**Hand-over after the visit to a university thin-film group**

They need a benchtop sputter coater with three sources. Students and staff will lay down metal and dielectric films, up to three materials in one run without opening the chamber. We expect to sell 40 a year. It is a middle-priced instrument: cost matters, but not ahead of safety or clean films.

**What it must do**
- Coat wafers up to 76 mm and microscope slides, turning at 20 rpm or more. Distance and tilt are set by hand.
- Take standard 50.8 mm targets, from foil to 6.35 mm thick.
- Reach 2e-5 mbar, then run on up to 80 sccm of argon, with oxygen or nitrogen added.
- Give 500 W DC from inside the machine, and accept 300 W RF at 13.56 MHz from their own generator.
- Show film thickness during the run.
- Let a class see the plasma from all round.
- Leave provision for a boat evaporator later.

**Handling and safety**
- One person opens it with one hand, at 80 N or less. It must not slam on fingers.
- No high voltage unless it is closed, evacuated and cooled. EN 61010-1 applies.

**Where it stands**
- Bench space 650 mm wide and 900 mm deep, fittings included and the machine open; hoses and cables are extra. Headroom is 1,000 mm.
- At most 70 kg without their backing pump.
- One 230 V, 10 A outlet, which also feeds that pump.
- Their pump line is KF16, gas and water lines are 6 mm tube. Water comes at 20 °C and up to 3 bar, and may return 15 K warmer.

**Who makes it**
We are a small instrument maker with machining, sheet-metal, welding and assembly. Outside firms can supply castings, mouldings, glass, springs, electronics, rubber, printed parts, heat treatment, brazing and plating.

## Design

**Three sources looking at one sample**

Three 50.8 mm targets have to coat the same 76 mm wafer. Each source needs an earthed shield around it, 106 mm across in my layout. Three of those lying flat side by side stand at least 106/√3 = 61 mm off the axis, so most of each source's film lands beside a central wafer. I tilt them 40° instead, so that their axes meet at one point 104 mm below the lid. From a 3.18 mm target on its backing disc the distance to that point is 81 mm.

Sources in the base would leave the table free, but samples would hang face down and slides would need clamping. They would also compete with the pump for floor. So the guns go in the lid, and pump, stage, gauge and monitors in the base plate.

For the wall, a steel cylinder with a window gives a view to one student. A borosilicate tube, 300 mm outside, 200 high and 7 thick, gives it to the class; the gaskets hide 10 mm at each end. Air pressure puts 0.1 × 150/7 = 2.1 MPa of compression round it, which is little for glass. It rests in two FKM L gaskets.

Bare, it could throw splinters at the class if it breaks. The air that rushes into 13.6 litres does at most 101 × 13.6 = 1,380 J of work on 2.9 kg of glass. That makes √(2 × 1,380/2.9) = 31 m/s, or 10 J for a splinter of 20 g. Polycarbonate 3 mm thick takes some 60 J from a blunt tip, so a clear tube of it stands round the glass, 309 mm inside and 205 high. It ends 7 mm below the shut lid, and 4 mm when the hinge has sunk as far as it can. Silicone holds it on the base plate, so nobody takes it off by hand; the glass still lifts out for cleaning, gripped from inside. A plastics firm bends the tube hot from sheet, and its seam faces the tower.

**A lid that air pulls down and a hand lifts**

Evacuated, the lid is pressed down by 0.1013 × π/4 × 300² = 7.2 kN. A solid 10 mm stainless disc would sag about 0.17 mm. Three gun openings weaken it and three welded housings stiffen it, so that figure needs measuring.

The rubber squeezes and takes a set. A fixed hinge would then hold the lid's rear edge up or force it down. I let the hinge pins float in oblong eyes, 3 mm down and 1.5 mm up from nominal.

With guns and arms I estimate the lid at 13.5 kg. Its centre lies about 208 mm from the pins, so it weighs 13.5 × 9.81 × 0.208 = 27.5 N m on the hinge. Gas struts could carry that, but they would stand beside the glass and lose charge. Instead each hollow hinge post holds a coil spring under a tappet, which presses on a cam cut into the end of the lid arm. The springs have 50 N/mm and give 920 N with the lid open, 1,390 N shut. At 30° open the cam's lever is 9.3 mm, so both springs give 2 × 1,220 × 0.0093 = 22.7 N m against 27.5 × cos 30° = 23.8. The centre of mass hangs somewhat below the pins, which adds a little; friction has to hold the difference.

The spring's foot hangs from the same pin by a flat bar. Its force therefore closes on itself, and the pin still floats. The arms are 420 steel with hardened cams, the tappets case-hardened and chromed.

Fully open, the handle leans back past the hinge. A 70 N push there and the lid's weight put about 50 N m on the two posts. The 1.5 mm cabinet sheet can't take that, so a 5 mm beam lies under it from wall to wall.

**The gun: cold, live and thin**

Each cathode is a copper cup. Its back holds fifteen ring magnets, one centre magnet and two water channels 1.6 mm wide, closed by a pole plate of 430 steel that also closes the magnetic circuit. At 600 W and an estimated 0.7 l/min through the guns in series at 3 bar, the water warms by 600/(4,186 × 0.0117) = 12 K. Parallel feeds would split the flow unevenly and need three flow switches.

PEEK insulates the cup from its housing. The clamp ring tightens on the target and not on the cup, so it moves with target thickness. Stacks of 5.2 to 6.65 mm leave 3 to 1.5 mm between ring and shield, too narrow for a plasma. Thin targets and foils lie on copper discs of 3 and 5.5 mm.

To choose a gun I considered a relay box for 1,200 V and RF. Two coaxial plugs moved by hand are simpler. Since a plug can be left loose, a small switch behind each jack feels its nut. Power needs exactly two plugs screwed home, plus vacuum, water flow, stop button and key.

Their RF generator may not obey an interlock loop. A box for its mains lead therefore has to come with the machine, and isn't in the model yet: a contactor in it is to cut both poles, and a relay beside it to open the loop. Both will get their 24 V through the same interlock, from the socket in the rear wall.

**Stage, shutters and monitors**

The table is 84 mm across, with a slide bed and seats for small samples. It turns at 30 rpm on a vacuum gear motor. Two slotted links give lift, reach and tilt, clamped by screws. One shutter in the lid covers a target while it is cleaned; another on the base covers the sample. Both shafts turn in a ball bearing and a PTFE bush, sealed by two O-rings. Two quartz crystals read the film: a water-cooled one on bendable tubes and one on a rod.

**Water above electrics**

The supplies stand on the cabinet floor, below water joints. A gutter and a drip tray catch leaks from the cabinet's upper joints and lead them out through the rear wall; the floor has drains for the rest. The 3 mm aluminium floor comes out downward with its electrics, and both sides have screwed panels.

**Making forty**

Forty a year pays for no casting or moulding tools. The shell is laser-cut DC01, folded, welded, ground and powder-coated. Base plate and lid are 304, turned where they seal so that the tool marks run round with the gasket. Most of the other vacuum parts are turned or milled from bar. Each gun housing has a thin lip that stands in the lid's opening; the TIG weld melts right through it, and the remaining face stands 0.5 mm off so no crevice traps gas. Seal grooves in the housings are cut after welding.

I buy the 70 l/s turbo pump, gauge, flow controllers, valves, supplies, motors, switchgear, gaskets, magnets, crystals and connectors.

**Order of assembly**

Each hinge post is loaded with hanger, tappet and spring under an arbor press, with a 0.5 mm feeler strip that will keep the tappet off the cam until the lid's pin is in. The shell is welded and coated, then gets these posts and its wall fittings. The base plate is filled on the bench and lowered into the deck. The floor goes in from below with its electrics, which are then wired through the side openings. Guns are built into the welded lid. The splinter guard is glued on the base plate; glass, lid, hoses and panels follow.

**Check against the brief**

- Samples: met; table 84 mm, slide bed 26.5 × 76.5 mm, 30 rpm, distance and tilt set by hand. A full 76 mm wafer reaches over every clip thread, so on a tilted table it has to be taped until the table gets clips at its rim, which are still to be designed.
- Targets: met for 50.8 mm, foil to 6.35 mm. Some thicknesses between need a backing disc faced to suit.
- Three materials in one run: met, one after another. A change on the same supply means moving its plug and resetting with the key.
- 2e-5 mbar: to be tested. At 70 l/s the gas load may be 70 × 2e-5 = 1.4e-3 mbar l/s, and the chamber with its large rubber gaskets isn't baked.
- Gas: flow met, each of two controllers passes 100 sccm; how the turbo pump bears 80 sccm for long is to be tested.
- Power: DC met by the supply, 600 W; how hot the clamped targets get at that is to be tested. RF at 300 W to be tested.
- Thickness reading: met, with two crystals, only one of them cooled.
- View: met, with 180 mm of clear glass. From behind, the tower hides the lower 72 mm of it and the posts two strips. With gasket and hidden rim, the view there still reaches 6 + 10 + 108 = 124 mm below the lid, and the plasma burns in front of the targets, above the point 104 mm down where their axes meet. A step aside shows what a post covers. The clear guard hides nothing; whether it holds sharp splinters too is to be tested.
- Evaporator: met as provision; two insulated electrodes are fitted.
- Opening force: to be tested. From shut, the cams give 2 × 1,390 × 0.0025 = 7 N m, leaving (27.5 − 7)/0.393 = 52 N plus friction; I size for 70 N.
- No slamming: not met yet. Below about 20° the lid settles by itself, with an estimated 2 to 3 J. A damper must slow it there and run free on opening. Its place and strength have to be worked out, since a hard push near the hinge would lift the floating pins. Tests must show that friction holds the lid higher up, and that it still settles on its gasket.
- Interlocks: met in the circuit for DC, which needs the chamber under 1.2 mbar, and so its lid shut, and more than 0.8 l/min of water through guns and cooled crystal together. For RF not met until the mains box is built and their generator is plugged into it. EN 61010-1: to be tested.
- Space: met; about 565 mm wide over the fittings, 770 deep with the lid open, and 917 high as the lid swings past upright, against 650, 900 and 1,000.
- Mass: met on estimate, 59 kg and possibly 63 against 70; the damper has to fit into the 7 kg left.
- Mains: met if their backing pump draws no more than 2.5 A; that makes 1,500/230 = 6.5 A in all. Their RF generator isn't in that sum: we have to ask what it draws, since only 3.5 A are left if it shares the outlet.
- Lines: met; KF16 and 6 mm tube.
- Water: 12 K against 15 K at 3 bar; the flow, above all at lower pressure, is still to be tested.
- Cost: not costed; parts and hours have to be priced for forty a year.

Two weak spots remain. When the stage is set high for a short throw, the sample shutter may not pass and stays open. Either the stage gets a stop below that height, or the group must tell us whether the target shutter alone will do for short throws. And a post holds a compressed spring, so service needs the press and the strips again. Each post still lacks a warning at its plug, and the safe way to unload it has to be written down before release.

**A falling lid**

The model that follows still lacks the damper, and that holds up its release. It has the feed for the RF generator's mains box, but not the box itself; that has to be detailed and built before anyone connects RF.

design.py (build123d, millimetres) builds the pieces and their assembly, and ends with product, the parts list, where each made piece names the folder of its shop programs. Its other words: bodies: what moves as one, the first standing still; joins: how the copies of a body hold; joints: a tree, each at 0 in the pose drawn; after: joints that move first; holds_by: the pair that keeps a setting, or hand, or load; stops: copies that meet at the end of a range; followers: pushed along until they touch; springs: their two ends; order: each copy with the way it comes from, and how far; show: about six seconds of the product at work; yearly: how many are made in a year; spec: the ratings, loads, sizes and flows of such a product; turn: leaves its place by turning; drives: what moves each axis; tools: tool points with their payload; harnesses: wires and cables with their ends, holds and runs, cut to length. Part 1 of 7:

FILE: design.py
"""Benchtop magnetron sputter coater with three confocal cathodes in a hinged lid."""

from collections import namedtuple
from functools import cache
from itertools import accumulate
from math import atan2, copysign, cos, degrees, hypot, radians, sin, sqrt, tan

from build123d import *


# Threads and seals
PITCH = {1.6: 0.35, 2.5: 0.45, 3: 0.5, 4: 0.7, 5: 0.8, 6: 1, 8: 1.25, 10: 1.5}
CLEAR = {1.6: 1.8, 3: 3.4, 4: 4.5, 5: 5.5, 8: 9, 10: 11}
SUNK = {1.6: 1.5, 3: 4, 4: 4.5}  # depth of a counterbore
CLINCH_HOLE = 5.4
RELIEF = {0.5: 1.3, 0.7: 1.3, 0.75: 1.3, 1: 2, 1.5: 3.15}  # pitch: width of the groove in which a thread ends
GROOVE = {1.5: (2, 1.15), 2: (2.65, 1.5)}  # O-ring cord: width and depth of its face groove
G18, G18_PITCH = 9.73, 0.907  # G1/8
RING_T = 0.8  # ring terminal M4
TOOTHED = (4.3, 8, 0.5)  # toothed washer M4
FITTING_H = 16.7  # push-in fitting M5
TUBE_MOUTH, ELBOW_H, ELBOW_REACH = 21, 18, 26  # compression fittings for tube 6
TUBE_GRIP, REDUCER_L, REDUCER_GRIP = 13, 26, 12
FACE_SEAL, FACE_SEAL_PITCH, ADAPTER_L = 14.29, 1.411, 26  # face seal 1/4

# Cabinet
SHEET = 1.5
HALF_WIDTH = 250
INNER = HALF_WIDTH - SHEET
BOTTOM, DECK, TOWER_TOP = 25, 280, 380
DECK_FRONT, TOWER_FRONT, REAR = -270, 186, 286
CHIN_Y, CHIN_TOP, CHIN_FOOT = -370, 88, (-361, 50)
SKIRT_Y, SKIRT_TOP = -368, 43
DECK_HOLE = 296
PANEL_FRONT, PANEL_BOTTOM, PANEL_TOP = -259, 57, 252
PANEL_REAR = {-1: 124, 1: 226}  # left, right
PANEL_GAP, PANEL_MARGIN = 0.7, 7
FRAME_LAP, FRAME_LEDGE = 12, 16
FLOOR_T = 3
FLOOR_TOP = BOTTOM + FLOOR_T
SILL_W, SILL_T, CROSS_SILL_W = 30, 5, 20
SILL_FRONT, SILL_REAR = SKIRT_Y + SHEET, REAR - SHEET
FOOT_X, FOOT_YS, FOOT_D, FOOT_PAD = 232, (-328, 267), 44, 3
SILL_SCREW_YS = (-280, -35, 215)
CROSS_SILL_YS = (SILL_FRONT + CROSS_SILL_W / 2, SILL_REAR - CROSS_SILL_W / 2)
BEAM, BEAM_Y = 20, 172
HINGE_BEAM_W, HINGE_BEAM_T, HINGE_BEAM_Y = 90, 5, (TOWER_FRONT + REAR) / 2
FAN_Y, FAN_Z, FAN_SIZE, FAN_DEPTH, FAN_PITCH, FAN_HUB = 191, 206, 80, 25, 71.5, 35
GRILLE_RADII, GRILLE_SLOT, GRILLE_WEB = (15, 22.5, 30, 37.5), 4, 4
PUMP_FAN_AT, PUMP_FAN_SIZE, PUMP_FAN_PITCH, PUMP_FAN_HUB, FLOOR_GRILLE_RADII = (47, -40), 60, 50, 31, (12, 19, 26)
FLOOR_DRAINS_AT, FLOOR_DRAIN_D = ((-212, 160), (-100, 162), (40, 255)), 6
GAS_YS, GAS_Z = (232, 197, 162), 140  # vent, argon, reactive gas
VALVE_Y, VALVE_Z, VALVE_STEM = 172, 89, 19
OUTLET_Y, OUTLET_Z, OUTLET_PITCH = 232, 98, 38
USB_X, USB_DOWN = 206, 20
BLANK_AT = (-200, -221)
GLAND_XS, GLAND_Y = (-22, 22), 205
GROMMET_AT = (-60, 260)
INLET_X, INLET_Z, INLET_CUT = -170, 80, (27.5, 47.5)
DRAIN_X, DRAIN_Z = 25, 338
RF_SOCKET_AT, RF_CLIP_AT, RF_CLIP_EYE = (62, 55), (222, 330), (-13, 0, 6.2)
KEY_AT, KEY_HOLE, KEY_TURN, KEY_DEPTH, KEY_TABS = (-290, 76), 22.3, 90, 32, 5  # panel hole 22.3 with notch, IEC 60947-5-1
STOP_AT, STOP_BUTTON_HOLE, STOP_DEPTH, STOP_TABS = (-286, 128), 16.2, 24, (6, 7)  # panel hole 16.2 with notch, IEC 60947-5-1
TYPE_PLATE_AT, TYPE_PLATE, PLATE_T = (238, 350), (70, 40), 0.5
EARTH_STUDS_AT = ((-130, 70), (-210, 80), (-206, 260))  # for inlet, rail and base plate
VENT_X, VENT_Z, VENT_SLOTS = 165, 250, 12
MANIFOLD_XS, MANIFOLD_Z = (-102, -18), 200
MANIFOLD_L, MANIFOLD_W, MANIFOLD_PITCH, MANIFOLD_SCREWS, MANIFOLD_SCREW_Z = 76, 25, 16, 32, -6
MANIFOLD_GALLERY, MANIFOLD_LINK = 37, 29  # depths of the drillings from its two ends
TRAY_X, TRAY_Z, TRAY_SIZE, TRAY_SLOPE = -79, 142, (250, 44, 16), 15
WEEP_AT, WEEP, SPOUT_L = (-20, 142.3), (90, 8), 14
GUTTER_YS, GUTTER_Z, GUTTER_SIZE, GUTTER_SLOPE, HANGER_W = (50, 252), 206, (40, 12), 3, 16

# Console: x, and distances down its slope
SLOPE_ANGLE = degrees(atan2(DECK - CHIN_TOP, DECK_FRONT - CHIN_Y))
DISPLAY_X, DISPLAY_DOWN, DISPLAY_SIZE, DISPLAY_CUT = -146, 109, (106.3, 128.4), (92, 104)
RAIL_PITCH, RAIL_SCREWS, RAIL_T, DISPLAY_SCREWS = 122.5, 122, 5, 91.5
NAME_PLATE_X, NAME_PLATE_DOWN, NAME_PLATE = -205, 22, (70, 30)
WELL_X, WELL_W, WELL_TOP, WELL_BOTTOM = 86, 258, 6, 207
WELL_FLOOR = ((-31, -43.5), (-200, -11))
SCREEN_PLATE, SCREEN_SCREWS = (256, 167), (234, 146)
SCREEN_SIZE, SCREEN_CUT, SCREEN_VIEW = (188, 143), (175, 133), (153, 92)

# Chamber
BASE_D, BASE_RIM, BASE_SCREW_R = 320, 12, 154
BASE_T, BASE_PILOT = 15, DECK_HOLE - 1  # its thicker middle stands in the deck's hole
BASE_TOP = DECK + BASE_RIM
BASE_UNDER = BASE_TOP - BASE_T
GLASS_D, GLASS_WALL, GLASS_H = 300, 7, 200
GASKET_SOLE, GASKET_H, GASKET_LIP, GASKET_BORE = 6, 16, 3, 282
RIDGE_D, RIDGE_W, RIDGE_H = GASKET_BORE - 0.6, 1.5, 1.5  # centres gasket and glass on the base plate
SPLINTER_GUARD = (309, 315, GLASS_H + 5)  # inside, outside, height: 1.5 clear of the gaskets, and 4 below the lid when its pins have sunk
LID_Z = BASE_TOP + GLASS_H + 2 * GASKET_SOLE
PORT_HOLE, PORT_BOLT, PORT_SEAL = 26, 25.4, 28  # baseplate hole 26, baseplate bolt 25.4
PORT_THREAD, PORT_PITCH, PORT_SHANK, PORT_STEM = 25, 1.5, BASE_T - 4, BASE_T + 7
RING_WEB = 3.9  # KF and ISO centering rings
PUMP_AT, PUMP_BORE, CLAW_R = (63, -60), 70, 55  # ISO-K63
BACKING_OUT, BACKING_DOWN, FORELINE_SCREWS, CLAMP_EAR = 76, 109, 48, 22
PUMP_STAGES = 4
PUMP_BOX, PUMP_BOX_OUT, PUMP_BOX_DOWN = (73, 50), 62.5, (85, 158)  # drive electronics
FORELINE_Z = BASE_UNDER - RING_WEB - BACKING_DOWN
FORELINE_Y = PUMP_AT[1] + BACKING_OUT + RING_WEB
GUARD_D, GUARD_RING_T, GUARD_H, GUARD_SCREW_R, GUARD_ROOF_D = 85, 9, 40, 38.5, 98
GUARD_FLANGE_D, GUARD_FLANGE_T, GUARD_FLATS, GUARD_BAR_Z = 93, 7, 87, 4
GAUGE_AT, GAUGE_SCREW_R = (-84, -76), 24  # KF25 port
CAP_D, CAP_H, CAP_SEAT, CAP_FACING = 41, 40.5, 1.5, 228
CAP_WINDOW, CAP_WINDOW_R, CAP_WINDOW_Z, CAP_WINDOW_DEPTH = (20, 28), 5.5, 27, 13
DIFFUSERS_AT = ((-18, -120), (-42, 108))
ELECTRODES_AT, ELECTRODE_D, ELECTRODE_HOLE = ((112, 20), (68, 94)), 36, 14
WIDE_WASHER, DISC_SPRING, DISC_SPRINGS = (8.4, 24, 2), (8.2, 16, 0.9, 1.05), 5  # each is 1.25 high when free: 800 N, 3 MPa on the PTFE
SOCKET_AT, SOCKET_FACING, SOCKET_FLANGE, SOCKET_PITCH = (15, 114), 15, (28, 28, 3.5), 20.6  # MIL-DTL-5015, shell 12S
LEAD_IN_AT = (-27, 17)
VACUUM_SWITCH_AT, BASE_EARTH_AT = (15, 55), (-75, 100)

# Rotary feedthroughs
SHAFT_D, SEAL_BORE, SEAL_ROOM, SEAL_SPACER, BUSH_L = 6, 9, 2.7, 2, 6
BEARING_686, BEARING_608, BEARING_PRESS = (6, 13, 5), (8, 22, 7), 0.015  # bore, outside, width; seats N6
BUSH_FLANGE, SHAFT_FLAT, GROUND_SHAFT, JOURNAL = (15, 1.5), 8, SHAFT_D - 0.04, BEARING_608[0] + 0.008  # journal m5
SEAL_LEAD, FLAT_RUN_OUT = (0.55, 1.6), 10  # the O-rings ride up cones and out of the flats at 20 degrees or less
BARB, BARB_NECK, BARB_GROOVE, BUSH_SLIT = 0.3, 2.65, 2, 2.5
SLIP = 0.02  # oversize reamer, for bright bar or the shaft of a bought motor
SEAL_DEPTH = BUSH_L + 2 * SEAL_ROOM + SEAL_SPACER

# Sample shutter: heights from the base plate's top
SHUTTER_AT, SHUTTER_SWING, SHUTTER_D, SHUTTER_Z, BLADE_T = (-66, -14), 85, 96, 124, 0.8  # open, the blade keeps 4 from the glass
SHUTTER_REACH = hypot(*SHUTTER_AT)
SHUTTER_OPEN = degrees(atan2(-SHUTTER_AT[1], -SHUTTER_AT[0])) - SHUTTER_SWING
SHUTTER_ARM, SHUTTER_ARM_T, SHUTTER_ARM_BACK, BLADE_SCREWS, BLADE_BLEND = (20, 20), 9, 7, ((8, -6), (8, 6)), 6
FEEDTHROUGH_D, FEEDTHROUGH_FLATS, FEEDTHROUGH_T, FEEDTHROUGH_BOSS, FEEDTHROUGH_TOP = 39, 36, 8, 26, 10
SHAFT_END, MOTOR_FACE, COUPLING_Z, COUPLING_D, COUPLING_L = -41, -65, -52.5, 16, 20
BRACKET_T, BRACKET_W, BRACKET_BACK, BRACKET_TOE = 2, 38, -34, 16
STOP_SCREW, STOP_SCREW_Z, STOP_PLATE_Y, HORN_H, NOTCH_W = (4, 20), 4.5, 13, 6, 29.4  # the notch in the stop plate ends the swing both ways
HOME_Z, HOME_FACE, HOME_BARREL, HOME_L = COUPLING_Z + COUPLING_L / 2, -11.7, 26, 32  # set to 0.7 from the flag
MOTOR_OFF, MOTOR_RING, DRIVE_FACING = 7, 31, 240

# Sample stage
STAGE_FACING, STAGE_TILT = 30, 40
POST_FOOT, POST_NECK, POST_H, STAGE_DISC, DISC_HUB = (36, 8), (18, 12), 20, (28, 4), 13
POST_PIN, POST_BAR_Z, STUD_L, DISC_BORE = 10, 16, 9, 10.5
BLOCK_L, BLOCK_H, BLOCK_SCREW_Z, STAGE_W, PIVOT_BACK = 25, 14, 3, 24, 9
LINK_L, LINK_R, LINK_T, LINK_ANGLE, LINK_CORNER = 52, 10, 2, 30, 4
LINK_HOLE, SLIDE_RANGE = 4.3, (-28, 2)
LIFT_RANGE, TILT_RANGE, WEB_DROP = (-20, 45), (-5, 85), 19
FOCUS_LIFT, FOCUS_SLIDE = 43, -21  # the level table then lies where the guns' axes meet
STOP_R, STOP_PIN, STOP_HOLE, TILT_PIN_R, TILT_LEDGE = 6, (3, 8), 2.98, 11, (13, 6.2)
CAN_D, CAN_FOOT, CAN_TOP = 28, -8, 32
CAN_THREAD, CAN_SHOULDER, CAN_PIN_R, SPIN_FACE = 21, 25, 7, 29
CAN_FLOOR, CAN_STEP, CAN_BORES = 3, 17, (4, 13, 18)  # bores for leads, motor and gears
TABLE_D, TABLE_T, TABLE_Z, TABLE_HUB_D = 84, 4, 47, 14
TABLE_SEAT_R, TABLE_SEATS = 28.5, ((25.7, 0.8), (15, 1.6))  # diameter, depth; the wide one takes a 1 inch wafer
SLIDE_BED, SLIDE_CORNER, SLIDE_DEPTH, SLIDE_NOTCH = (26.5, 76.5), 0.8, 1.2, 7  # microscope slide 26 x 76, ISO 8037
STUB_HOLE = 3.2  # pin stub 3.15
STUBS_AT = [(i * x, y) for i in (-1, 1) for x, ys in ((5.5, (-24, -8, 8, 24)), (20, (-16, 0, 16))) for y in ys]
CLIPS_AT = [(i * x, i * y) for i in (-1, 1) for x, y in ((0, 16), (16, 32.5), (-8.5, 32), (-16.5, 9), (38, 4))]
TABLE_BOSS, TABLE_THREAD, TABLE_STUD, HUB_SCREW_Z, SPIN_SHAFT = 9, (6, 0.75), 7.3, 35.4, 3
HUB_TOP = TABLE_Z - TABLE_BOSS

# Thickness monitors
COOLED_AT, COOLED_FACING, COOLED_REACH, COOLED_Z, COOLED_SIZE, COOLED_FOOT = (-96, 69), -30, 55, 83, (24, 27, 13), (36, 9)
TUBE_D, TUBE_WALL, RISER_X, TUBE_Y, TUBE_Z = 3, 0.8, 0, 8, 87
TUBE_SOCKET, BRAZE_GAP, CROSS_X, PLUG_L, PLUG_BORE, PLUG_FLOOR = 8, 0.1, 7, 4, 2, 1.2
TUBE_START, TUBE_END = -PORT_STEM - 26, COOLED_REACH - COOLED_SIZE[0] / 2 + TUBE_SOCKET
COIL_R, COIL_PITCH, COIL_TURNS = 6.5, 11, 5
COIL_X, COIL_Z = 11, TUBE_Z - COIL_TURNS * COIL_PITCH
ROD_PORT_AT, ROD_PORT_FACING, ROD_PORT_HEAD = (97, 59), 20, (42, 13)
ROD_FOOT, ROD_FOOT_AT, ROD_FOOT_SCREW_X, ROD_X = (28, 14, 10), (-1.5, -14), -8.5, 6
ROD_D, ROD_H = 8, 167
MONITOR_Z, MONITOR_FACING, MONITOR_REACH, MONITOR_OFF, MONITOR_TILT = 56, 226, 28, -12, 27  # from the rod's foot
MONITOR_CLAMP, MONITOR_SIZE, MONITOR_NOSE = (20, 27, 20), (24, 18, 14), 5
SENSOR_Y, SENSOR_FOOT, SENSOR_L, SENSOR_VENT = -19.5, -7.5, 19, 1
SENSOR_ROOM, SENSOR_JACK_R, SENSOR_THREAD_L, BACK_THREAD_L = 13, 10.5, 6, 4.5
CRYSTAL_D, CRYSTAL_T, CRYSTAL_Z, HOLDER_D, HOLDER_NOSE, RIM_D, RIM_T = 14, 0.3, 4.7, 23, 5, 25, 1.5
SEAT_WALL_D, SEAT_TOP, CAP_GROOVE = 16, 5.8, (13.6, 16.8)  # the wall round the crystal stands 0.6 over the contact when the cap is off
HOLDER_THREAD, FINE_STUD, HOLDER_STUD, HOLDER_FLOOR, HOLDER_BORE = (18, 0.5), (8, 0.75), 5, 2, 5
CONTACT_D, CONTACT_STEM, CONTACT_T, JACK_THREAD, JACK_PIN = 13, 2.5, 1.2, 4, (1.2, 5)
CONTACT_PRESS, CONTACT_PLAY = 0.06, 0.08  # pressing the bush in closes its bore by the whole interference; the play is what remains
LEAF_T, LEAF_W, LEAF_Z, LEAF_ROOM = 0.3, 3, 2, 8

# Hinge
POST_X, HINGE_Y, LID_OPEN = 112, 208, 120  # open, all three targets lean back into their seats
SOCKET_D, SOCKET_H, SOCKET_FLOOR, POST_D, PIN_D = 36, 44, 4, 30, 8
ARM, ARM_NOSE, ARM_SCREW_YS, ARM_SCREW_SEAT, ARM_BUSH = 20, -4, (18, 78), 10.5, 12
STRAP_ON_LID, STRAP_ON_TOWER = (90, 116), (100, 236)
EAR_FLATS, EAR_FOOT, EAR_TOP, EAR_R, RAMP_Y, RAMP_ANGLE = 27, -20, 8, 11, -12, 45  # from the pin
PIN_L = EAR_FLATS + 0.1
ARM_SLOT, EYE_W = ARM + 1.2, PIN_D + 0.05
HINGE_SINK, HINGE_RISE = 3, 1.5  # the pin floats: it takes up 1 either way in the chamber's height, and 1.2 of squeeze and 0.5 of set in the gaskets
POST_END = TOWER_TOP + SOCKET_FLOOR
SLOT_FLOOR, POST_BORE, BORE_TOP, POST_THREAD, POST_PLUG_L, POST_PLUG_SUNK = -23.5, 26, -22, (27, 1), 12, 0.5

# Counterbalance in each post: y and z from the pin, with the lid shut
CAM_NOSE_AT, CAM_NOSE_R, CAM_FLANK_R, CAM_BLEND = (-2.5, -16), 4, 20, 27
CAM_FLANK_AT = Vector(CAM_NOSE_AT) - Vector(0, CAM_NOSE_R - CAM_FLANK_R).rotate(Axis.Z, CAM_BLEND)
CAM_OPEN = CAM_FLANK_R + CAM_FLANK_AT.dot(Vector(0, -1).rotate(Axis.Z, LID_OPEN))  # from the pin to the tappet
TAPPET_STROKE = Vector(CAM_NOSE_AT).length + CAM_NOSE_R - CAM_OPEN
FORK_GAP, FORK_ROOT = 8, 8
TAPPET_D, TAPPET_L, TAPPET_CROWN, TAPPET_BORE = POST_BORE - 0.12, 92, 16, 23.5
TAPPET_FLATS, TAPPET_NECK, TAPPET_SLOT = ARM_SLOT - 0.4, 14, (8.2, 18.5)
HANGER_BAR, HANGER_EYE_R, HANGER_SHOULDER, HANGER_END, HANGER_FILLET = (7.8, 9), 7.5, (15, -9.8), -113, 3
HORN_L, HORN_T = 14, 6
SEAT_SPIGOT, SEAT_FLANGE, SEAT_WEB = (13.4, 7.5), 3, 5
SPRING_D, SPRING_WIRE, SPRING_COILS, SPRING_FREE = 23, 4.6, 14.5, 112.3
SPRING_FOOT = HANGER_END - SEAT_SPIGOT[1]
SPRING_FITTED = -CAM_OPEN - TAPPET_CROWN - SPRING_FOOT

# Lid: z = 0 on its vacuum side
LID_D, LID_T = 320, 10
HINGE_Z = LID_Z + LID_T + ARM / 2
HANDLE_REACH, HANDLE_CROWN, HANDLE_BAR, SLOT_Y = 187.5, 150, 5.5, 158.3
HANDLE_FLANK, SLOT_FLANK = ((81, -130), (46, -190)), ((45.5, -SLOT_Y), (37, -185))
HUB_D, HUB_H, HUB_STEM, HUB_END = 38, 19, 20, -8
GUN_BLADE_Z, GUN_BLADE_FLATS, SPINDLE_TIP, KNOB_Z, SPINDLE_TOP = -31, 3, -37, 50, 62
HUB_SEAT = LID_T + HUB_H - 8
SPINDLE_COLLAR = HUB_SEAT + BEARING_608[2]
GUN_BLADE_D, GUN_BLADE_NECK, GUN_BLADE_BEND = 78, 30, 10.5
COVER_R, COVER_FROM, COVER_TO, COVER_T = 45, 23, 138, 10
JACK_R, BRIDGE_W, JACK_PITCH = 57, 26, 18.2
BRIDGE_SCREWS, COVER_SCREWS, INNER_COVER_SCREW = ((54, -34), (54, 34)), ((76, -40), (76, 40)), (33, 0)
HOSE_HOLES, SENSOR_HOLE, SENSOR_BORE, SENSOR_SLOT = ((91, -11.5), (91, 11.5)), (54, -16.5), 5, 3
PLUG_TOP, RF_AXIS, RF_REACH, RF_TURN = 38, 36, 32, -50
NUT_RIM, FEELER_R, FEELER_D, FEELER_PUSHED, FEELER_THREAD, FEELER_END = 10, 9.3, 2, 1.5, (5, 0.5), -COVER_T - 5  # a switch feels the plug's nut behind each jack
TIE_MOUNTS_AT = ((-60, 128), (-38, 139))  # hoses, sensor cables

# Guns: z along the axis toward the sample, 0 on the front of the shield's flange
GUN_AZIMUTHS, GUN_TILT, GUN_R, GUN_DROP = (210, 330, 90), 40, 56, 37.5
SHIELD_D, SHIELD_T, SHIELD_SCREW_R = 106, 4, 48
COLLAR_D, COLLAR_H, FUNNEL_D, OPENING_D, LIP_Z = 85, 14.5, 69, 45, 9.5
HOUSING_D, HOUSING_TAPER = 105, 10
HOUSING_L, HOUSING_BORE, HOUSING_HOLE, HOUSING_FLOOR_T = 83, 70, 63, 5
WELD_LIP, WELD_LIP_H, WELD_PLAY, WELD_LAND, WELD_RELIEF = 1.5, 1, 0.2, 2.5, 0.5  # lip and land count from the bore's edge
TARGET_D, TARGET_T, FOIL_T, THICK_TARGET_T = 50.8, 3.18, 0.5, 6.35  # 2 inch targets
BACKING_T, FOIL_BACKING_T = 3, 5.5  # with its copper disc a target is 5.2 to 6.65 high, which leaves 3 to 1.5 between ring and shield
SEAT_Z, CUP_RIM, RING_RECESS = -0.5, 3.5, 0.8
TARGET_FACE = SEAT_Z + BACKING_T + TARGET_T
RING_SHIFTS = [SEAT_Z + stack - TARGET_FACE for stack in (BACKING_T + TARGET_T, FOIL_BACKING_T + FOIL_T, THICK_TARGET_T)]
CUP_D, CUP_BACK, CUP_SHOULDER, CUP_THREAD, DARK_SPACE = 76, -9.5, -5, 72, 2
RING_FOOT, RING_PIN_R = -3, 31
INSULATOR_T, CATHODE_SEAL, CATHODE_SCREW_R, SLEEVE_D, SLEEVE_FLOOR = 3, 68, 28, 5, 2
WELL_Z = CUP_BACK - INSULATOR_T
AIR_Z = WELL_Z - HOUSING_FLOOR_T
SPIGOT_END, BACKING_RING_Z, BACKING_RING_NIP = AIR_Z - 3, AIR_Z - 8, 0.1  # on the air side every creepage path is 12.5 or more
POLE_D, POLE_T, POLE_Z, MAGNET_R, MAGNET_L = 49, 5, SEAT_Z - 12, 20.5, 10
MAGNET_ANGLES = [60 + 120 * group + 21 * k for group in range(3) for k in range(-2, 3)]
CHANNEL_R, CHANNEL_W, CHANNEL_FIN, CHANNEL_DEPTH, CHANNEL_MOUTH, WATER_SEALS = 11.5, 1.6, 1, 8.5, (3.5, 6), (13, 29)
CHANNELS = [2 * CHANNEL_R - CHANNEL_FIN - 2 * CHANNEL_W, 2 * CHANNEL_R + CHANNEL_FIN]  # inside diameters

# Units on the floor
SUPPLY_AT, SUPPLY_SIZE, SUPPLY_SCREWS = (145, 110), (130, 250, 80), (100, 200)
PSU_AT, PSU_SIZE, PSU_SCREWS = (100, -130), (215, 115, 30), (150, 50)
BOARD_AT, BOARD_SIZE, BOARD_MARGIN, BOARD_T, STANDOFF_H = (-115, -20), (160, 100), 5, 1.6, 12
BOARD_CORNER, BOARD_HOLE = 2, 3.2
PSU_PITCH, PSU_TERMINALS = 9.5, ("L", "N", "PE", "-1", "-2", "-3", "+1", "+2", "+3")
LACING_AT, LACING_SIZE, LACING_T, LACING_FOOT = (-126, 76), (148, 16, 130), 2, 18
LIP_SIZE, LIP_OUT, LIP_ANGLE, TIE_SLOT, TIE_PITCH, TIE_SLOTS, TIE_DOWN = (132, 22), 12, 60, (3, 6), 8, 16, 14
DIN_AT, DIN_L, DIN_H, DIN_GAP = (-112, -205), 200, 7.5, 0.2
MFC_X, MFC_YS, MFC_L, GAS_AXIS, MFC_SCREWS = -105, (197, 127), 124, 12.7, ((-34.5, -9), (34.5, 9))  # MFC foot
VENT_VALVE_Y, SOLENOID_L, SOLENOID_SCREWS = 240, 32, ((-8, -8), (8, 8))
VENT_ORIFICE = 0.7  # lets the chamber rise by 9 mbar a second, which the coasting turbo pump bears
MFCS_AT = [(MFC_X, y) for y in MFC_YS]
SOLENOIDS_AT = [(MFC_X + MFC_L / 2 + ADAPTER_L + SOLENOID_L / 2, y) for y in (VENT_VALVE_Y, *MFC_YS)]
GAS_TUBE, GAS_LINK_L = (6, 1), MFC_YS[0] - MFC_YS[1] - 2 * (ELBOW_REACH - TUBE_GRIP)

# Housings on the rail; entries: x and z of the wire entries in both ends
Housing = namedtuple("Housing", "width height depth nose shoulder entries")
END_STOP = Housing(6, 45, 30, 20, 24, ())
BREAKER = Housing(35.6, 85, 68, 45, 44, ((-8.9, 20), (8.9, 20)))
CONTACTOR = Housing(45, 58, 73, 35, 51, tuple((8.7 * k, 38) for k in range(-2, 3)))
RELAY = Housing(17.5, 85, 60, 45, 44, ((-4.4, 30), (4.4, 30)))
DISTRIBUTOR = Housing(20.8, 48, 42, 24, 32, tuple((5.2 * (k - 1.5), 20) for k in range(4)))
RAIL_ROW = (END_STOP, BREAKER, CONTACTOR, RELAY, DISTRIBUTOR, DISTRIBUTOR, DISTRIBUTOR, END_STOP)

# Plugs of the control board: series, place, turn, and the nets from pin 1 on
BOARD_PLUGS = {
    "J1": ("VH", (58, -42), 0, "VIN GND"),  # supply
    "J2": ("XH", (36, -42), 0, "+24V GND RS_A RS_B"),  # touch panel
    "J3": ("XH", (16, -42), 0, "TURBO_ON AT_SPEED GND"),  # turbo pump
    "J4": ("XH", (-64, 42), 0, "+24V GND"),  # fan
    "J5": ("XH", (-15, 42), 0, "SHUT_A SHUT_B GND +5V ENC_A ENC_B"),  # shutter motor
    "J6": ("XH", (21, 42), 0, "SPIN_A SPIN_B +24V HOME GND +24V VAC_OK NTC4 GND"),  # base plate
    "J7": ("XH", (72, 22), 90, "RUN VENT RUN ARGON RUN REACT VAC_OK SAFE"),  # valves and flow switch
    **{f"J{8 + k}": ("PH", (43 + 11.5 * k, 42), 0, f"NTC{k + 1} GND JACK{k + 1} PLUGS") for k in range(3)},  # cathodes and their plug switches
    **{f"J{11 + k}": ("XH", (-50 + 16 * k, 42), 0, f"+24V GND SET{k + 1} FLOW{k + 1}") for k in range(2)},  # flow controllers
    "J13": ("XH", (-40, -42), 0, "+24V GND GAUGE"),
    "J14": ("XH", (72, -4), 90, "HV_ON HV_SET HV_VOLTS HV_AMPS GND"),  # sputter supply
    "J15": ("XH", (-18, -42), 0, "READY HV_COIL +24V PUMP_COIL START ARMED"),  # contactor, pump relay and the contactor's mirror contact
    **{f"J{16 + k}": ("SMA", (-72, 15 - 30 * k), 0, f"QUARTZ{k + 1} GND") for k in range(2)},
    "J18": ("XH", (72, -26), 90, "RF_COIL RF_BACK RF_SET GND"),  # RF generator and its mains box
    "J20": ("XH", (-2, -17), 0, "SAFE READY START +24V RUN"),  # stop button and key switch
    "J21": ("XH", (63, -6), 90, "+24V GND"),  # pump fan
}

UP, DOWN = (Align.CENTER, Align.CENTER, Align.MIN), (Align.CENTER, Align.CENTER, Align.MAX)
FLIP = Rot(180, 0, 0)
SIDES = (-1, 1)


def ring_of(radius, count, start=0, z=0):
    return [Rot(0, 0, start + 360 * k / count) * Pos(radius, 0, z) for k in range(count)]


def corners(pitch, z=0):
    return [Pos(i * pitch[0] / 2, j * pitch[1] / 2, z) for i in SIDES for j in SIDES]


def spots(points, z=0):
    return [Pos(x, y, z) for x, y in points]


def each(frames, places):
    return [frame * place for frame in frames for place in places]


def flipped(places):
    return each(places, [FLIP])


def facing_x(x, y=0, z=0):
    """A place on a face across x, looking away from x = 0."""
    return Pos(x, y, z) * Rot(0, 90 if x > 0 else -90, 0)


def facing_y(y, x=0, z=0):
    return Pos(x, y, z) * Rot(-90 if y > 0 else 90, 0, 0)


def left_wall(y, z):
    return Location(Plane((-HALF_WIDTH, y, z), (0, -1, 0), (-1, 0, 0)))


def rear_wall(x, z):
    return Location(Plane((x, REAR, z), (-1, 0, 0), (0, 1, 0)))


def panel_screws(side):
    front, rear = PANEL_FRONT + PANEL_MARGIN, PANEL_REAR[side] - PANEL_MARGIN
    return [(y, z) for y in (front, (front + rear) / 2, rear) for z in (PANEL_BOTTOM + PANEL_MARGIN, PANEL_TOP - PANEL_MARGIN)]


def side_sheet(side, layer=0):
    """The place of a sheet that is drawn flat in the machine's y and z."""
    return Location(Plane.YZ.offset(side * (HALF_WIDTH - (layer + 0.5) * SHEET) - SHEET / 2))


# Places of the modules
CONSOLE = Pos(0, DECK_FRONT, DECK) * Rot(SLOPE_ANGLE, 0, 0)
DISPLAY = CONSOLE * Pos(DISPLAY_X, -DISPLAY_DOWN)
WELL = CONSOLE * Pos(WELL_X, 0)
WELL_RUN, WELL_MIDDLE = Vector(WELL_FLOOR[0]) - WELL_FLOOR[1], (Vector(WELL_FLOOR[0]) + WELL_FLOOR[1]) / 2
WELL_SEAT = Pos(0, WELL_MIDDLE.X, WELL_MIDDLE.Y) * Rot(degrees(atan2(WELL_RUN.Y, WELL_RUN.X)), 0, 0)
SCREEN = WELL * WELL_SEAT * Pos(0, 0, SHEET)
SCREEN_CLIPS = each(ring_of(SCREEN_CUT[0] / 2 - 0.3, 2), spots((0, s * 45) for s in SIDES))
USB = Pos(USB_X, CHIN_Y, CHIN_TOP) * Rot(degrees(atan2(CHIN_TOP - CHIN_FOOT[1], CHIN_Y - CHIN_FOOT[0])), 0, 0) * Pos(0, -USB_DOWN)
FAN = left_wall(FAN_Y, FAN_Z) * Pos(0, 0, -SHEET - FAN_DEPTH)
PUMP_FAN = Pos(*PUMP_FAN_AT, FLOOR_TOP + FAN_DEPTH) * FLIP
KEY_SWITCH, STOP_BUTTON = left_wall(*KEY_AT), left_wall(*STOP_AT)
VALVE, OUTLET, INLET = left_wall(VALVE_Y, VALVE_Z), left_wall(OUTLET_Y, OUTLET_Z), rear_wall(INLET_X, INLET_Z)
UNIONS = [*(left_wall(y, GAS_Z) for y in GAS_YS), rear_wall(DRAIN_X, DRAIN_Z)]
FORELINE = rear_wall(PUMP_AT[0], FORELINE_Z)
FORELINE_HOLES = spots((s * FORELINE_SCREWS / 2, 0) for s in SIDES)
GLANDS = [Pos(x, GLAND_Y, TOWER_TOP) for x in GLAND_XS]
GROMMET = Pos(*GROMMET_AT, TOWER_TOP)
MANIFOLDS = [Pos(x, SILL_REAR - MANIFOLD_W / 2, MANIFOLD_Z) * Rot(0, 0, turn) for x, turn in zip(MANIFOLD_XS, (180, 0))]
MANIFOLD_PORTS = [Pos((k - 1.75) * MANIFOLD_PITCH, 0, MANIFOLD_W / 2) for k in range(4)]
MANIFOLD_PLUG, MANIFOLD_END = (facing_x(s * MANIFOLD_L / 2) for s in SIDES)
MANIFOLD_HOLES = [rear_wall(x + s * MANIFOLD_SCREWS / 2, MANIFOLD_Z + MANIFOLD_SCREW_Z) for x in MANIFOLD_XS for s in SIDES]
TRAY = Pos(TRAY_X, SILL_REAR, TRAY_Z) * Rot(-TRAY_SLOPE, 0, 0) * Pos(0, 0, -2 * SHEET)
GUTTER = Pos(COOLED_AT[0], GUTTER_YS[0], GUTTER_Z) * Rot(-GUTTER_SLOPE, 0, 0)
RF_SOCKET, RF_CLIP = rear_wall(*RF_SOCKET_AT), rear_wall(*RF_CLIP_AT)
LACING = Pos(*LACING_AT, FLOOR_TOP)
LACING_LIP = Pos(0, -LIP_OUT, LACING_SIZE[2]) * Rot(LIP_ANGLE, 0, 0)
LACING_HOLES = ring_of(LACING_SIZE[0] / 2 + LACING_FOOT - 7, 2)
FEET = spots((s * FOOT_X, y) for s in SIDES for y in FOOT_YS)
FLOOR_HOLES = spots([*((s * FOOT_X, y) for s in SIDES for y in SILL_SCREW_YS), *((0, y) for y in CROSS_SILL_YS)])
UNIT_HOLES = [*each([Pos(*SUPPLY_AT)], corners(SUPPLY_SCREWS)), *each(spots(MFCS_AT), spots(MFC_SCREWS)), *each(spots(SOLENOIDS_AT), spots(SOLENOID_SCREWS))]
PSU_HOLES = each([Pos(*PSU_AT)], corners(PSU_SCREWS))
SUPPLY, PSU = Pos(*SUPPLY_AT, FLOOR_TOP), Pos(*PSU_AT, FLOOR_TOP)
PSU_STRIP = Pos(8.5 - PSU_SIZE[0] / 2, 0)
SUPPLY_JACK = facing_x(-SUPPLY_SIZE[0] / 2, -80, 55)
SUPPLY_CONTROL, SUPPLY_MAINS = facing_y(-SUPPLY_SIZE[1] / 2, -35, 62), facing_y(-SUPPLY_SIZE[1] / 2 - 2, 45, 50)
MFCS, SOLENOIDS = spots(MFCS_AT, FLOOR_TOP), spots(SOLENOIDS_AT, FLOOR_TOP)
MFC_PORTS, SOLENOID_PORTS = ([facing_x(s * length / 2, 0, GAS_AXIS) for s in SIDES] for length in (MFC_L, SOLENOID_L))
MFC_SOCKET, SOLENOID_LEAD = Pos(0, 0, 122), facing_x(-15, 0, 46)
ARM_MOUTHS = [facing_x(s * ELBOW_REACH, 0, ELBOW_H) for s in SIDES]
GAS_INLETS = each(MFCS, MFC_PORTS[:1])
GAS_OUTLETS = [valve * SOLENOID_PORTS[1] * Rot(0, 0, turn) for valve, turn in zip(SOLENOIDS, (180, -90, -90))]
FLOW_SWITCH = MANIFOLDS[1] * MANIFOLD_END * Rot(0, 0, 180)
FLOW_SWITCH_ENDS = (facing_y(7.5, -4, 14), facing_x(52, 0, 14))  # lead, outlet
EARTH_STUDS = flipped([rear_wall(x, z) * Pos(0, 0, -SHEET) for x, z in EARTH_STUDS_AT])
INLET_TABS, OUTLET_CLAMPS = {"L": (-7, -15.5), "N": (7, -15.5), "PE": (0, -11.5)}, {"L": (-9.5, 0), "N": (9.5, 0), "PE": (0, -10)}
TOUCH_SOCKETS = flipped(spots(((-60, -10), (60, -10)), -27))  # supply and RS-485, USB
DISPLAY_SOCKET = Pos(0, 15, -45) * FLIP
DIN_HOLES = spots((s * (DIN_L / 2 - 7), 0) for s in SIDES)
DIN = Pos(*DIN_AT, FLOOR_TOP)
FLOOR_NUTS = [*each([Pos(*DIN_AT)], DIN_HOLES), *each([Pos(*LACING_AT)], LACING_HOLES)]
RAIL_EDGES = [0, *accumulate(housing.width + DIN_GAP for housing in RAIL_ROW)]
RAIL = [DIN * Pos((left + right - RAIL_EDGES[-1]) / 2, 0, DIN_H) for left, right in zip(RAIL_EDGES, RAIL_EDGES[1:])]
BOARD = Pos(*BOARD_AT, BOTTOM + STANDOFF_H)
BOARD_HOLES = [(i * (BOARD_SIZE[0] / 2 - BOARD_MARGIN), j * (BOARD_SIZE[1] / 2 - BOARD_MARGIN)) for i in (-1, 0, 1) for j in SIDES]
BASE = Pos(0, 0, BASE_TOP)
BASE_HOLES = ring_of(BASE_SCREW_R, 6, 15)
PUMP = Pos(*PUMP_AT, BASE_UNDER - RING_WEB) * Rot(0, 0, 90) * FLIP
PUMP_POWER, PUMP_DATA, PUMP_REMOTE = facing_x(-36.5, -66, 135), facing_x(-36.5, -66, 105), facing_y(-87.5, 18, 140)
CLAWS = flipped(each([Pos(*PUMP_AT, BASE_UNDER)], ring_of(CLAW_R, 4)))
BACKING = facing_y(FORELINE_Y - RING_WEB / 2, PUMP_AT[0], FORELINE_Z)
GUARD = BASE * Pos(*PUMP_AT)
GUARD_HOLES = ring_of(GUARD_SCREW_R, 4, 40)
GAUGE = Pos(*GAUGE_AT, BASE_UNDER) * FLIP
GAUGE_HOLES, GAUGE_CLAMPS = ring_of(GAUGE_SCREW_R, 6, 30), each([GAUGE], ring_of(0, 2, -60))
GAUGE_SOCKET = Pos(0, 0, 100)
GAS_FITTINGS = flipped(spots(DIFFUSERS_AT, BASE_UNDER))
VACUUM_SWITCH, BASE_EARTH = flipped(spots((VACUUM_SWITCH_AT, BASE_EARTH_AT), BASE_UNDER))
GAUGE_CAP = BASE * Pos(*GAUGE_AT, -CAP_SEAT) * Rot(0, 0, CAP_FACING)
ELECTRODES = spots(ELECTRODES_AT, BASE_TOP)
SOCKET, SOCKET_HOLES = Pos(*SOCKET_AT) * Rot(0, 0, SOCKET_FACING), corners((SOCKET_PITCH, SOCKET_PITCH))
SHUTTER_DRIVE = BASE * Pos(*SHUTTER_AT) * Rot(0, 0, DRIVE_FACING)
SHUTTER = BASE * Pos(*SHUTTER_AT) * Rot(0, 0, SHUTTER_OPEN)
MOTOR_HOLES = each([Pos(0, -MOTOR_OFF)], ring_of(MOTOR_RING / 2, 3, 30))
COUPLING_HOLES = [facing_y(COUPLING_D / 2, 0, z) for z in (4.5, COUPLING_L - 4.5)]
HOME_FLAG = Rot(0, 0, DRIVE_FACING - SHUTTER_OPEN) * facing_y(-COUPLING_D / 2, 0, COUPLING_L / 2)
SHUTTER_STOP = Rot(0, 0, DRIVE_FACING - SHUTTER_OPEN - SHUTTER_SWING / 2) * facing_y(COUPLING_D / 2, 0, STOP_SCREW_Z)
HOME_SENSOR = SHUTTER_DRIVE * facing_y(HOME_FACE, 0, HOME_Z)
STAGE = BASE * Rot(0, 0, STAGE_FACING)
FORK = STAGE * Pos(-PIVOT_BACK, 0, POST_H + BLOCK_H / 2) * Rot(0, -LINK_ANGLE, 0)
CAN = FORK * Pos(LINK_L, 0, 0) * Rot(0, LINK_ANGLE - STAGE_TILT, 0)
TILT_PIN = Rot(0, STAGE_TILT - LINK_ANGLE - sum(TILT_RANGE) / 2, 0) * facing_y(STAGE_W / 2, 0, TILT_PIN_R)
BLOCK_SCREW = facing_x(-(BLOCK_L + PIVOT_BACK) / 2, 0, BLOCK_SCREW_Z)
SPIN_HOLES = ring_of(4.5, 2)
COOLED = BASE * Pos(*COOLED_AT) * Rot(0, 0, COOLED_FACING)
COOLED_BLOCK = COOLED * Pos(COOLED_REACH, 0, COOLED_Z)
REDUCERS = flipped(each([COOLED], spots(((RISER_X, s * TUBE_Y) for s in (1, -1)), TUBE_START + REDUCER_GRIP)))
COOLED_JACKS = (Pos(-5, 0, COOLED_FOOT[1]), facing_x(-COOLED_SIZE[0] / 2, 0, 6))
CROSS_HOLE = facing_y(-COOLED_SIZE[1] / 2, CROSS_X, TUBE_Z - COOLED_Z)
ROD_PORT = BASE * Pos(*ROD_PORT_AT) * Rot(0, 0, ROD_PORT_FACING)
ROD_JACK, ROD_FOOT_SEAT = spots(((0, 0), ROD_FOOT_AT), ROD_PORT_HEAD[1])
ROD_SCREW = facing_x(ROD_FOOT[0] / 2, 0, ROD_FOOT[2] / 2)
ROD = ROD_PORT * ROD_FOOT_SEAT * Pos(ROD_X, 0, ROD_FOOT[2])
MONITOR = ROD * Pos(0, 0, MONITOR_Z) * Rot(0, 0, MONITOR_FACING - ROD_PORT_FACING)
MONITOR_BLOCK = MONITOR * Pos(MONITOR_REACH, MONITOR_OFF) * Rot(-MONITOR_TILT, 0, 0)
SENSOR = MONITOR_BLOCK * Pos(0, SENSOR_Y, SENSOR_FOOT + SENSOR_L) * Rot(0, 0, 90)

SENSOR_LEAF = Pos(COOLED_SIZE[0] / 2 - SENSOR_JACK_R, 0, -COOLED_SIZE[2])  # jack and leaf stand as in the cooled block
SENSOR_JACK = SENSOR_LEAF * COOLED_JACKS[1]
HOLDERS = [COOLED_BLOCK * Pos(0, 0, COOLED_SIZE[2]), SENSOR]
CRYSTAL_JACKS = [COOLED * COOLED_JACKS[0], COOLED_BLOCK * COOLED_JACKS[1], ROD_PORT * ROD_JACK, SENSOR * SENSOR_JACK]
JACK_WALLS = [head[1] + PORT_STEM for head in (COOLED_FOOT, ROD_PORT_HEAD)]
AIR_JACKS = flipped([jack * Pos(0, 0, -wall) for jack, wall in zip(CRYSTAL_JACKS[::2], JACK_WALLS)])
POSTS = [Pos(s * POST_X, HINGE_Y, TOWER_TOP) for s in SIDES]
HINGES = [Pos(s * POST_X, HINGE_Y, HINGE_Z) for s in SIDES]
PINS = each(HINGES, [Pos(0, 0, -HINGE_SINK)])
TAPPETS = each(PINS, [Pos(0, 0, -CAM_OPEN)])
LID = Pos(0, HINGE_Y, HINGE_Z - HINGE_SINK) * Rot(-LID_OPEN, 0, 0) * Pos(0, -HINGE_Y, LID_Z - HINGE_Z)
ARM_HOLES = spots(((s * POST_X, y) for s in SIDES for y in ARM_SCREW_YS), LID_T)
GUN_TURNS = [Rot(0, 0, azimuth) for azimuth in GUN_AZIMUTHS]
GUN_SEAT = Pos(GUN_R, 0, -GUN_DROP) * Rot(0, 180 + GUN_TILT, 0)
GUNS = [LID * turn * GUN_SEAT for turn in GUN_TURNS]
COVERS = [LID * turn * Pos(0, 0, LID_T) for turn in GUN_TURNS]
JACKS = [cover * Pos(JACK_R, 0, COVER_T) * Rot(0, 0, turn) for cover, turn in zip(COVERS, (0, 180, 0))]
FEELER, FEELER_LEAD = Pos(0, -FEELER_R), facing_x(3, 0, FEELER_END + 1.5)
RF_PLUG, RF_TAIL = JACKS[2] * Rot(0, 0, RF_TURN), facing_x(RF_REACH, 0, RF_AXIS)
SHIELD_HOLES, CATHODE_HOLES, POLE_HOLES = ring_of(SHIELD_SCREW_R, 4, 45), ring_of(CATHODE_SCREW_R, 4, 45), ring_of(MAGNET_R, 3)
MAGNETS = [Rot(0, 0, angle) * Pos(MAGNET_R, 0, POLE_Z) for angle in MAGNET_ANGLES]
WATER_PORTS = flipped(ring_of(CHANNEL_R, 2, -90, POLE_Z - POLE_T))
SENSOR_SEAT = Pos(0, 0, POLE_Z - POLE_T) * Rot(0, 0, 215) * FLIP
TIE_MOUNTS = each([LID], spots(TIE_MOUNTS_AT, LID_T))
STRAP_ENDS = [LID * Pos(*STRAP_ON_LID, LID_T), Pos(*STRAP_ON_TOWER, TOWER_TOP)]
SPINDLE = LID * GUN_TURNS[1]
SEAL_MOUTHS = [SHUTTER * Pos(0, 0, FEEDTHROUGH_TOP), LID * Pos(0, 0, HUB_END) * FLIP]
TIE_BASES = {  # what each is stuck on, and its place, with y along the bundle
    "left 1": ("Floor-1", Pos(-203, 170, FLOOR_TOP)),
    **{f"left {k + 2}": ("Sill-1", Pos(-FOOT_X - 2, y, FLOOR_TOP + SILL_T)) for k, y in enumerate((50, -80, -210))},
    **{f"front {k + 1}": ("Floor-1", Pos(x, -290, FLOOR_TOP) * Rot(0, 0, -90)) for k, x in enumerate((-195, 0))},
    "front 3": ("Floor-1", Pos(135, -243, FLOOR_TOP) * Rot(0, 0, -60)),
    "front 4": ("Floor-1", Pos(20, -236, FLOOR_TOP) * Rot(0, 0, 30)),
    **{f"RF {k + 1}": ("Floor-1", Pos(x, y, FLOOR_TOP) * Rot(0, 0, turn)) for k, (x, y, turn) in enumerate(((62, 190, 0), (62, 75, 0), (30, 8, -64)))},
    "right": ("Sill-2", Pos(FOOT_X + 2, -150, FLOOR_TOP + SILL_T)),
    "valves": ("Floor-1", Pos(-25, 70, FLOOR_TOP)),
    "USB": ("Floor-1", Pos(195, -280, FLOOR_TOP) * Rot(0, 0, 25)),
    "panel 1": ("Low voltage supply-1", PSU * Pos(-60, -35, PSU_SIZE[2])),
    **{name: ("Pump foot-1", PUMP * Pos(x, y, PUMP_BOX_DOWN[1]) * Rot(0, 0, turn)) for name, x, y, turn in (("panel 2", -26, -75, 30), ("control", 10, -58, 30))},
    **{f"supply {k + 1}": ("Sputter supply-1", SUPPLY * facing_x(-SUPPLY_SIZE[0] / 2, y, 72)) for k, y in enumerate((55, -50))},
    "pump 1": ("Pump foot-1", PUMP * facing_x(PUMP_BOX[0] / 2, -54, 120) * Rot(0, 0, 55)),
    "pump 2": ("Pump foot-1", PUMP * Pos(-10, -79, PUMP_BOX_DOWN[0]) * Rot(0, 0, 90) * FLIP),
    **{name: ("Flow controller case-2", MFCS[1] * MFC_SOCKET * Pos(x, 0) * Rot(0, 0, turn)) for name, x, turn in (("flow", -26, -25), ("sensors", 28, 0))},
    "crystal": ("Lacing bar-1", LACING * Pos(62, 0, LACING_SIZE[2]) * Rot(0, 0, 90)),
    "water": ("Flow controller case-1", MFCS[0] * facing_x(-39, 0, 100) * Rot(0, 0, -65)),
    "vent": ("Flow controller case-1", MFCS[0] * facing_y(13.75, -25, 62) * Rot(0, 0, -48)),
    "leg": ("Lacing bar-1", LACING * facing_x(-LACING_SIZE[0] / 2, 0, 55)),
    "stop 1": ("Left panel frame-1", left_wall(-190, PANEL_BOTTOM + PANEL_MARGIN) * Pos(0, 0, -2 * SHEET) * Rot(0, 0, 90) * FLIP),
    "stop 2": ("Floor-1", Pos(-172, -98, FLOOR_TOP) * Rot(0, 0, -50)),
    "tray": ("Drip tray-1", TRAY * Pos(81, -36) * Rot(0, 0, 90) * FLIP),
    **{f"tower {k + 1}": ("Tower-1", facing_y(TOWER_FRONT + SHEET, x, DECK + 12)) for k, x in enumerate((-28, 30))},
    **{name: ("Base plate-1", Pos(x, y, BASE_UNDER) * Rot(0, 0, 90) * FLIP) for name, x, y in (("base", -45, 55), ("base 2", 0, 84))},
    **{f"beam {k + 1}": ("Deck beam-2", Pos(x, BEAM_Y, DECK - SHEET - BEAM) * FLIP) for k, x in enumerate((-104, -90, -165, -45))},
    "display": ("Deck beam-1", Pos(-90, -BEAM_Y, DECK - SHEET - BEAM) * Rot(0, 0, -60) * FLIP),
    "wall": ("Left side-1", left_wall(143, 120) * Pos(0, 0, -SHEET) * FLIP),
}


# Features that many pieces share

def outline(points, plane=Plane.XZ):
    with BuildSketch(plane) as sketch:
        Polygon(*points, align=None)
    return sketch.sketch


def folded(points, thickness, plane, radius=None):
    """The section of a bent sheet: the points run along one face, the metal lies to their left. The usual inside radius is one thickness."""
    points, radius = [Vector(point) for point in points], radius or thickness
    ways = [(b - a).normalized() for a, b in zip(points, points[1:])]
    lefts = [Vector(-way.Y, way.X) for way in (ways[0], *ways, ways[-1])]
    back = [point + (a + b) * (thickness / (1 + a.dot(b))) for point, a, b in zip(points, lefts, lefts[1:])]
    with BuildSketch(plane) as sketch:
        Polygon(*points, *reversed(back), align=None)
        for face, behind, before, after in zip(points[1:], back[1:], ways, ways[1:]):
            outside, inside = (face, behind) if before.cross(after).Z > 0 else (behind, face)
            fillet(sketch.vertices().sort_by_distance(outside)[0], radius + thickness)
            fillet(sketch.vertices().sort_by_distance(inside)[0], radius)
    return sketch.sketch


def turn(*points):
    revolve(outline(points), Axis.Z)


def disc(diameter, low, high, mode=Mode.ADD):
    with Locations((0, 0, low)):
        Cylinder(diameter / 2, high - low, align=UP, mode=mode)


def bore(diameter, low, high):
    disc(diameter, low, high, Mode.SUBTRACT)


def lead_in(diameter, z, into, width=0.4, angle=45):
    """A chamfer at the mouth of a bore."""
    r, depth = diameter / 2, round(width / tan(radians(angle)), 1)
    revolve(outline([(0, z), (r + width, z), (r, z + into * depth), (0, z + into * depth)]), Axis.Z, mode=Mode.SUBTRACT)


def spigot(size, pitch, shoulder, tip):
    """A threaded end, with a relief at its shoulder and a chamfer at its tip."""
    r, lead, way = size / 2, round(0.7 * pitch + 0.01, 1), copysign(1, tip - shoulder)
    neck = shoulder + way * RELIEF[pitch]
    turn((0, shoulder), (r - lead, shoulder), (r - lead, neck), (r, neck), (r, tip - way * lead), (r - lead, tip), (0, tip))


def threaded_bore(size, pitch, mouth, floor):
    """An inside thread that ends in a relief."""
    bore(size, *sorted((mouth, floor)))
    bore(size + 0.3, *sorted((floor, floor + copysign(RELIEF[pitch], mouth - floor))))


def slab(size, low, high, radius=0, place=Pos(), mode=Mode.ADD):
    with BuildSketch(Plane(place * Pos(0, 0, low))) as sketch:
        RectangleRounded(*size[:2], radius) if radius else Rectangle(*size[:2])
    extrude(sketch.sketch, high - low, mode=mode)


def pocket(size, low, high, radius=0, place=Pos()):
    slab(size, low, high, radius, place, Mode.SUBTRACT)


def hexagon(across_flats, low, high, mode=Mode.ADD, place=Pos()):
    with BuildSketch(Plane(place * Pos(0, 0, low))) as sketch:
        RegularPolygon(across_flats / 2, 6, major_radius=False)
    extrude(sketch.sketch, high - low, mode=mode)


def flats(across, low, high, sides=SIDES):
    for side in sides:
        pocket((60, 10), low, high, place=Pos(0, side * (across / 2 + 5)))


def drill(places, diameter, depth):
    with Locations(*places):
        Cylinder(diameter / 2, depth, align=DOWN, mode=Mode.SUBTRACT)


def tap(places, size, engaged, pitch=None):
    """Blind holes for screws that enter so far: the thread runs 1.5 pitches further, the core hole as much again."""
    pitch = pitch or PITCH[size]
    drill(places, size, round(engaged + 1.5 * pitch + 0.04, 1))
    drill(places, size - pitch, round(engaged + 3 * pitch + 0.2, 1))


def countersink(places, size, depth):
    drill(places, CLEAR[size], depth)
    with Locations(*places):
        Cone(size / 2, 1.12 * size, 0.62 * size, align=DOWN, mode=Mode.SUBTRACT)


def counterbore(places, size, depth):
    drill(places, CLEAR[size], depth)
    drill(places, 2 * size, SUNK[size])


def seal_groove(inside, cord, z, into):
    width, depth = GROOVE[cord]
    r = inside / 2
    revolve(outline([(r, z), (r + width, z), (r + width, z + into * depth), (r, z + into * depth)]), Axis.Z, mode=Mode.SUBTRACT)


def grille(place, radii, depth):
    """Rings of three slots each, in front of a fan."""
    for k, radius in enumerate(radii):
        web = degrees((GRILLE_WEB + GRILLE_SLOT) / radius)
        with BuildSketch(*each([place], ring_of(0, 3, 30 + 60 * k))) as slots:
            with BuildLine(mode=Mode.PRIVATE) as track:
                CenterArc((0, 0), radius, web / 2, 120 - web)
            SlotArc(track.wire(), GRILLE_SLOT)
        extrude(slots.sketch, depth, mode=Mode.SUBTRACT)


def in_groove(cord, z, into):
    return Pos(0, 0, z + into * GROOVE[cord][1] / 2)


@cache
def sleeve(inside, outside, length):
    with BuildPart() as ring:
        disc(outside, 0, length)
        bore(inside, 0, length)
    return ring.part
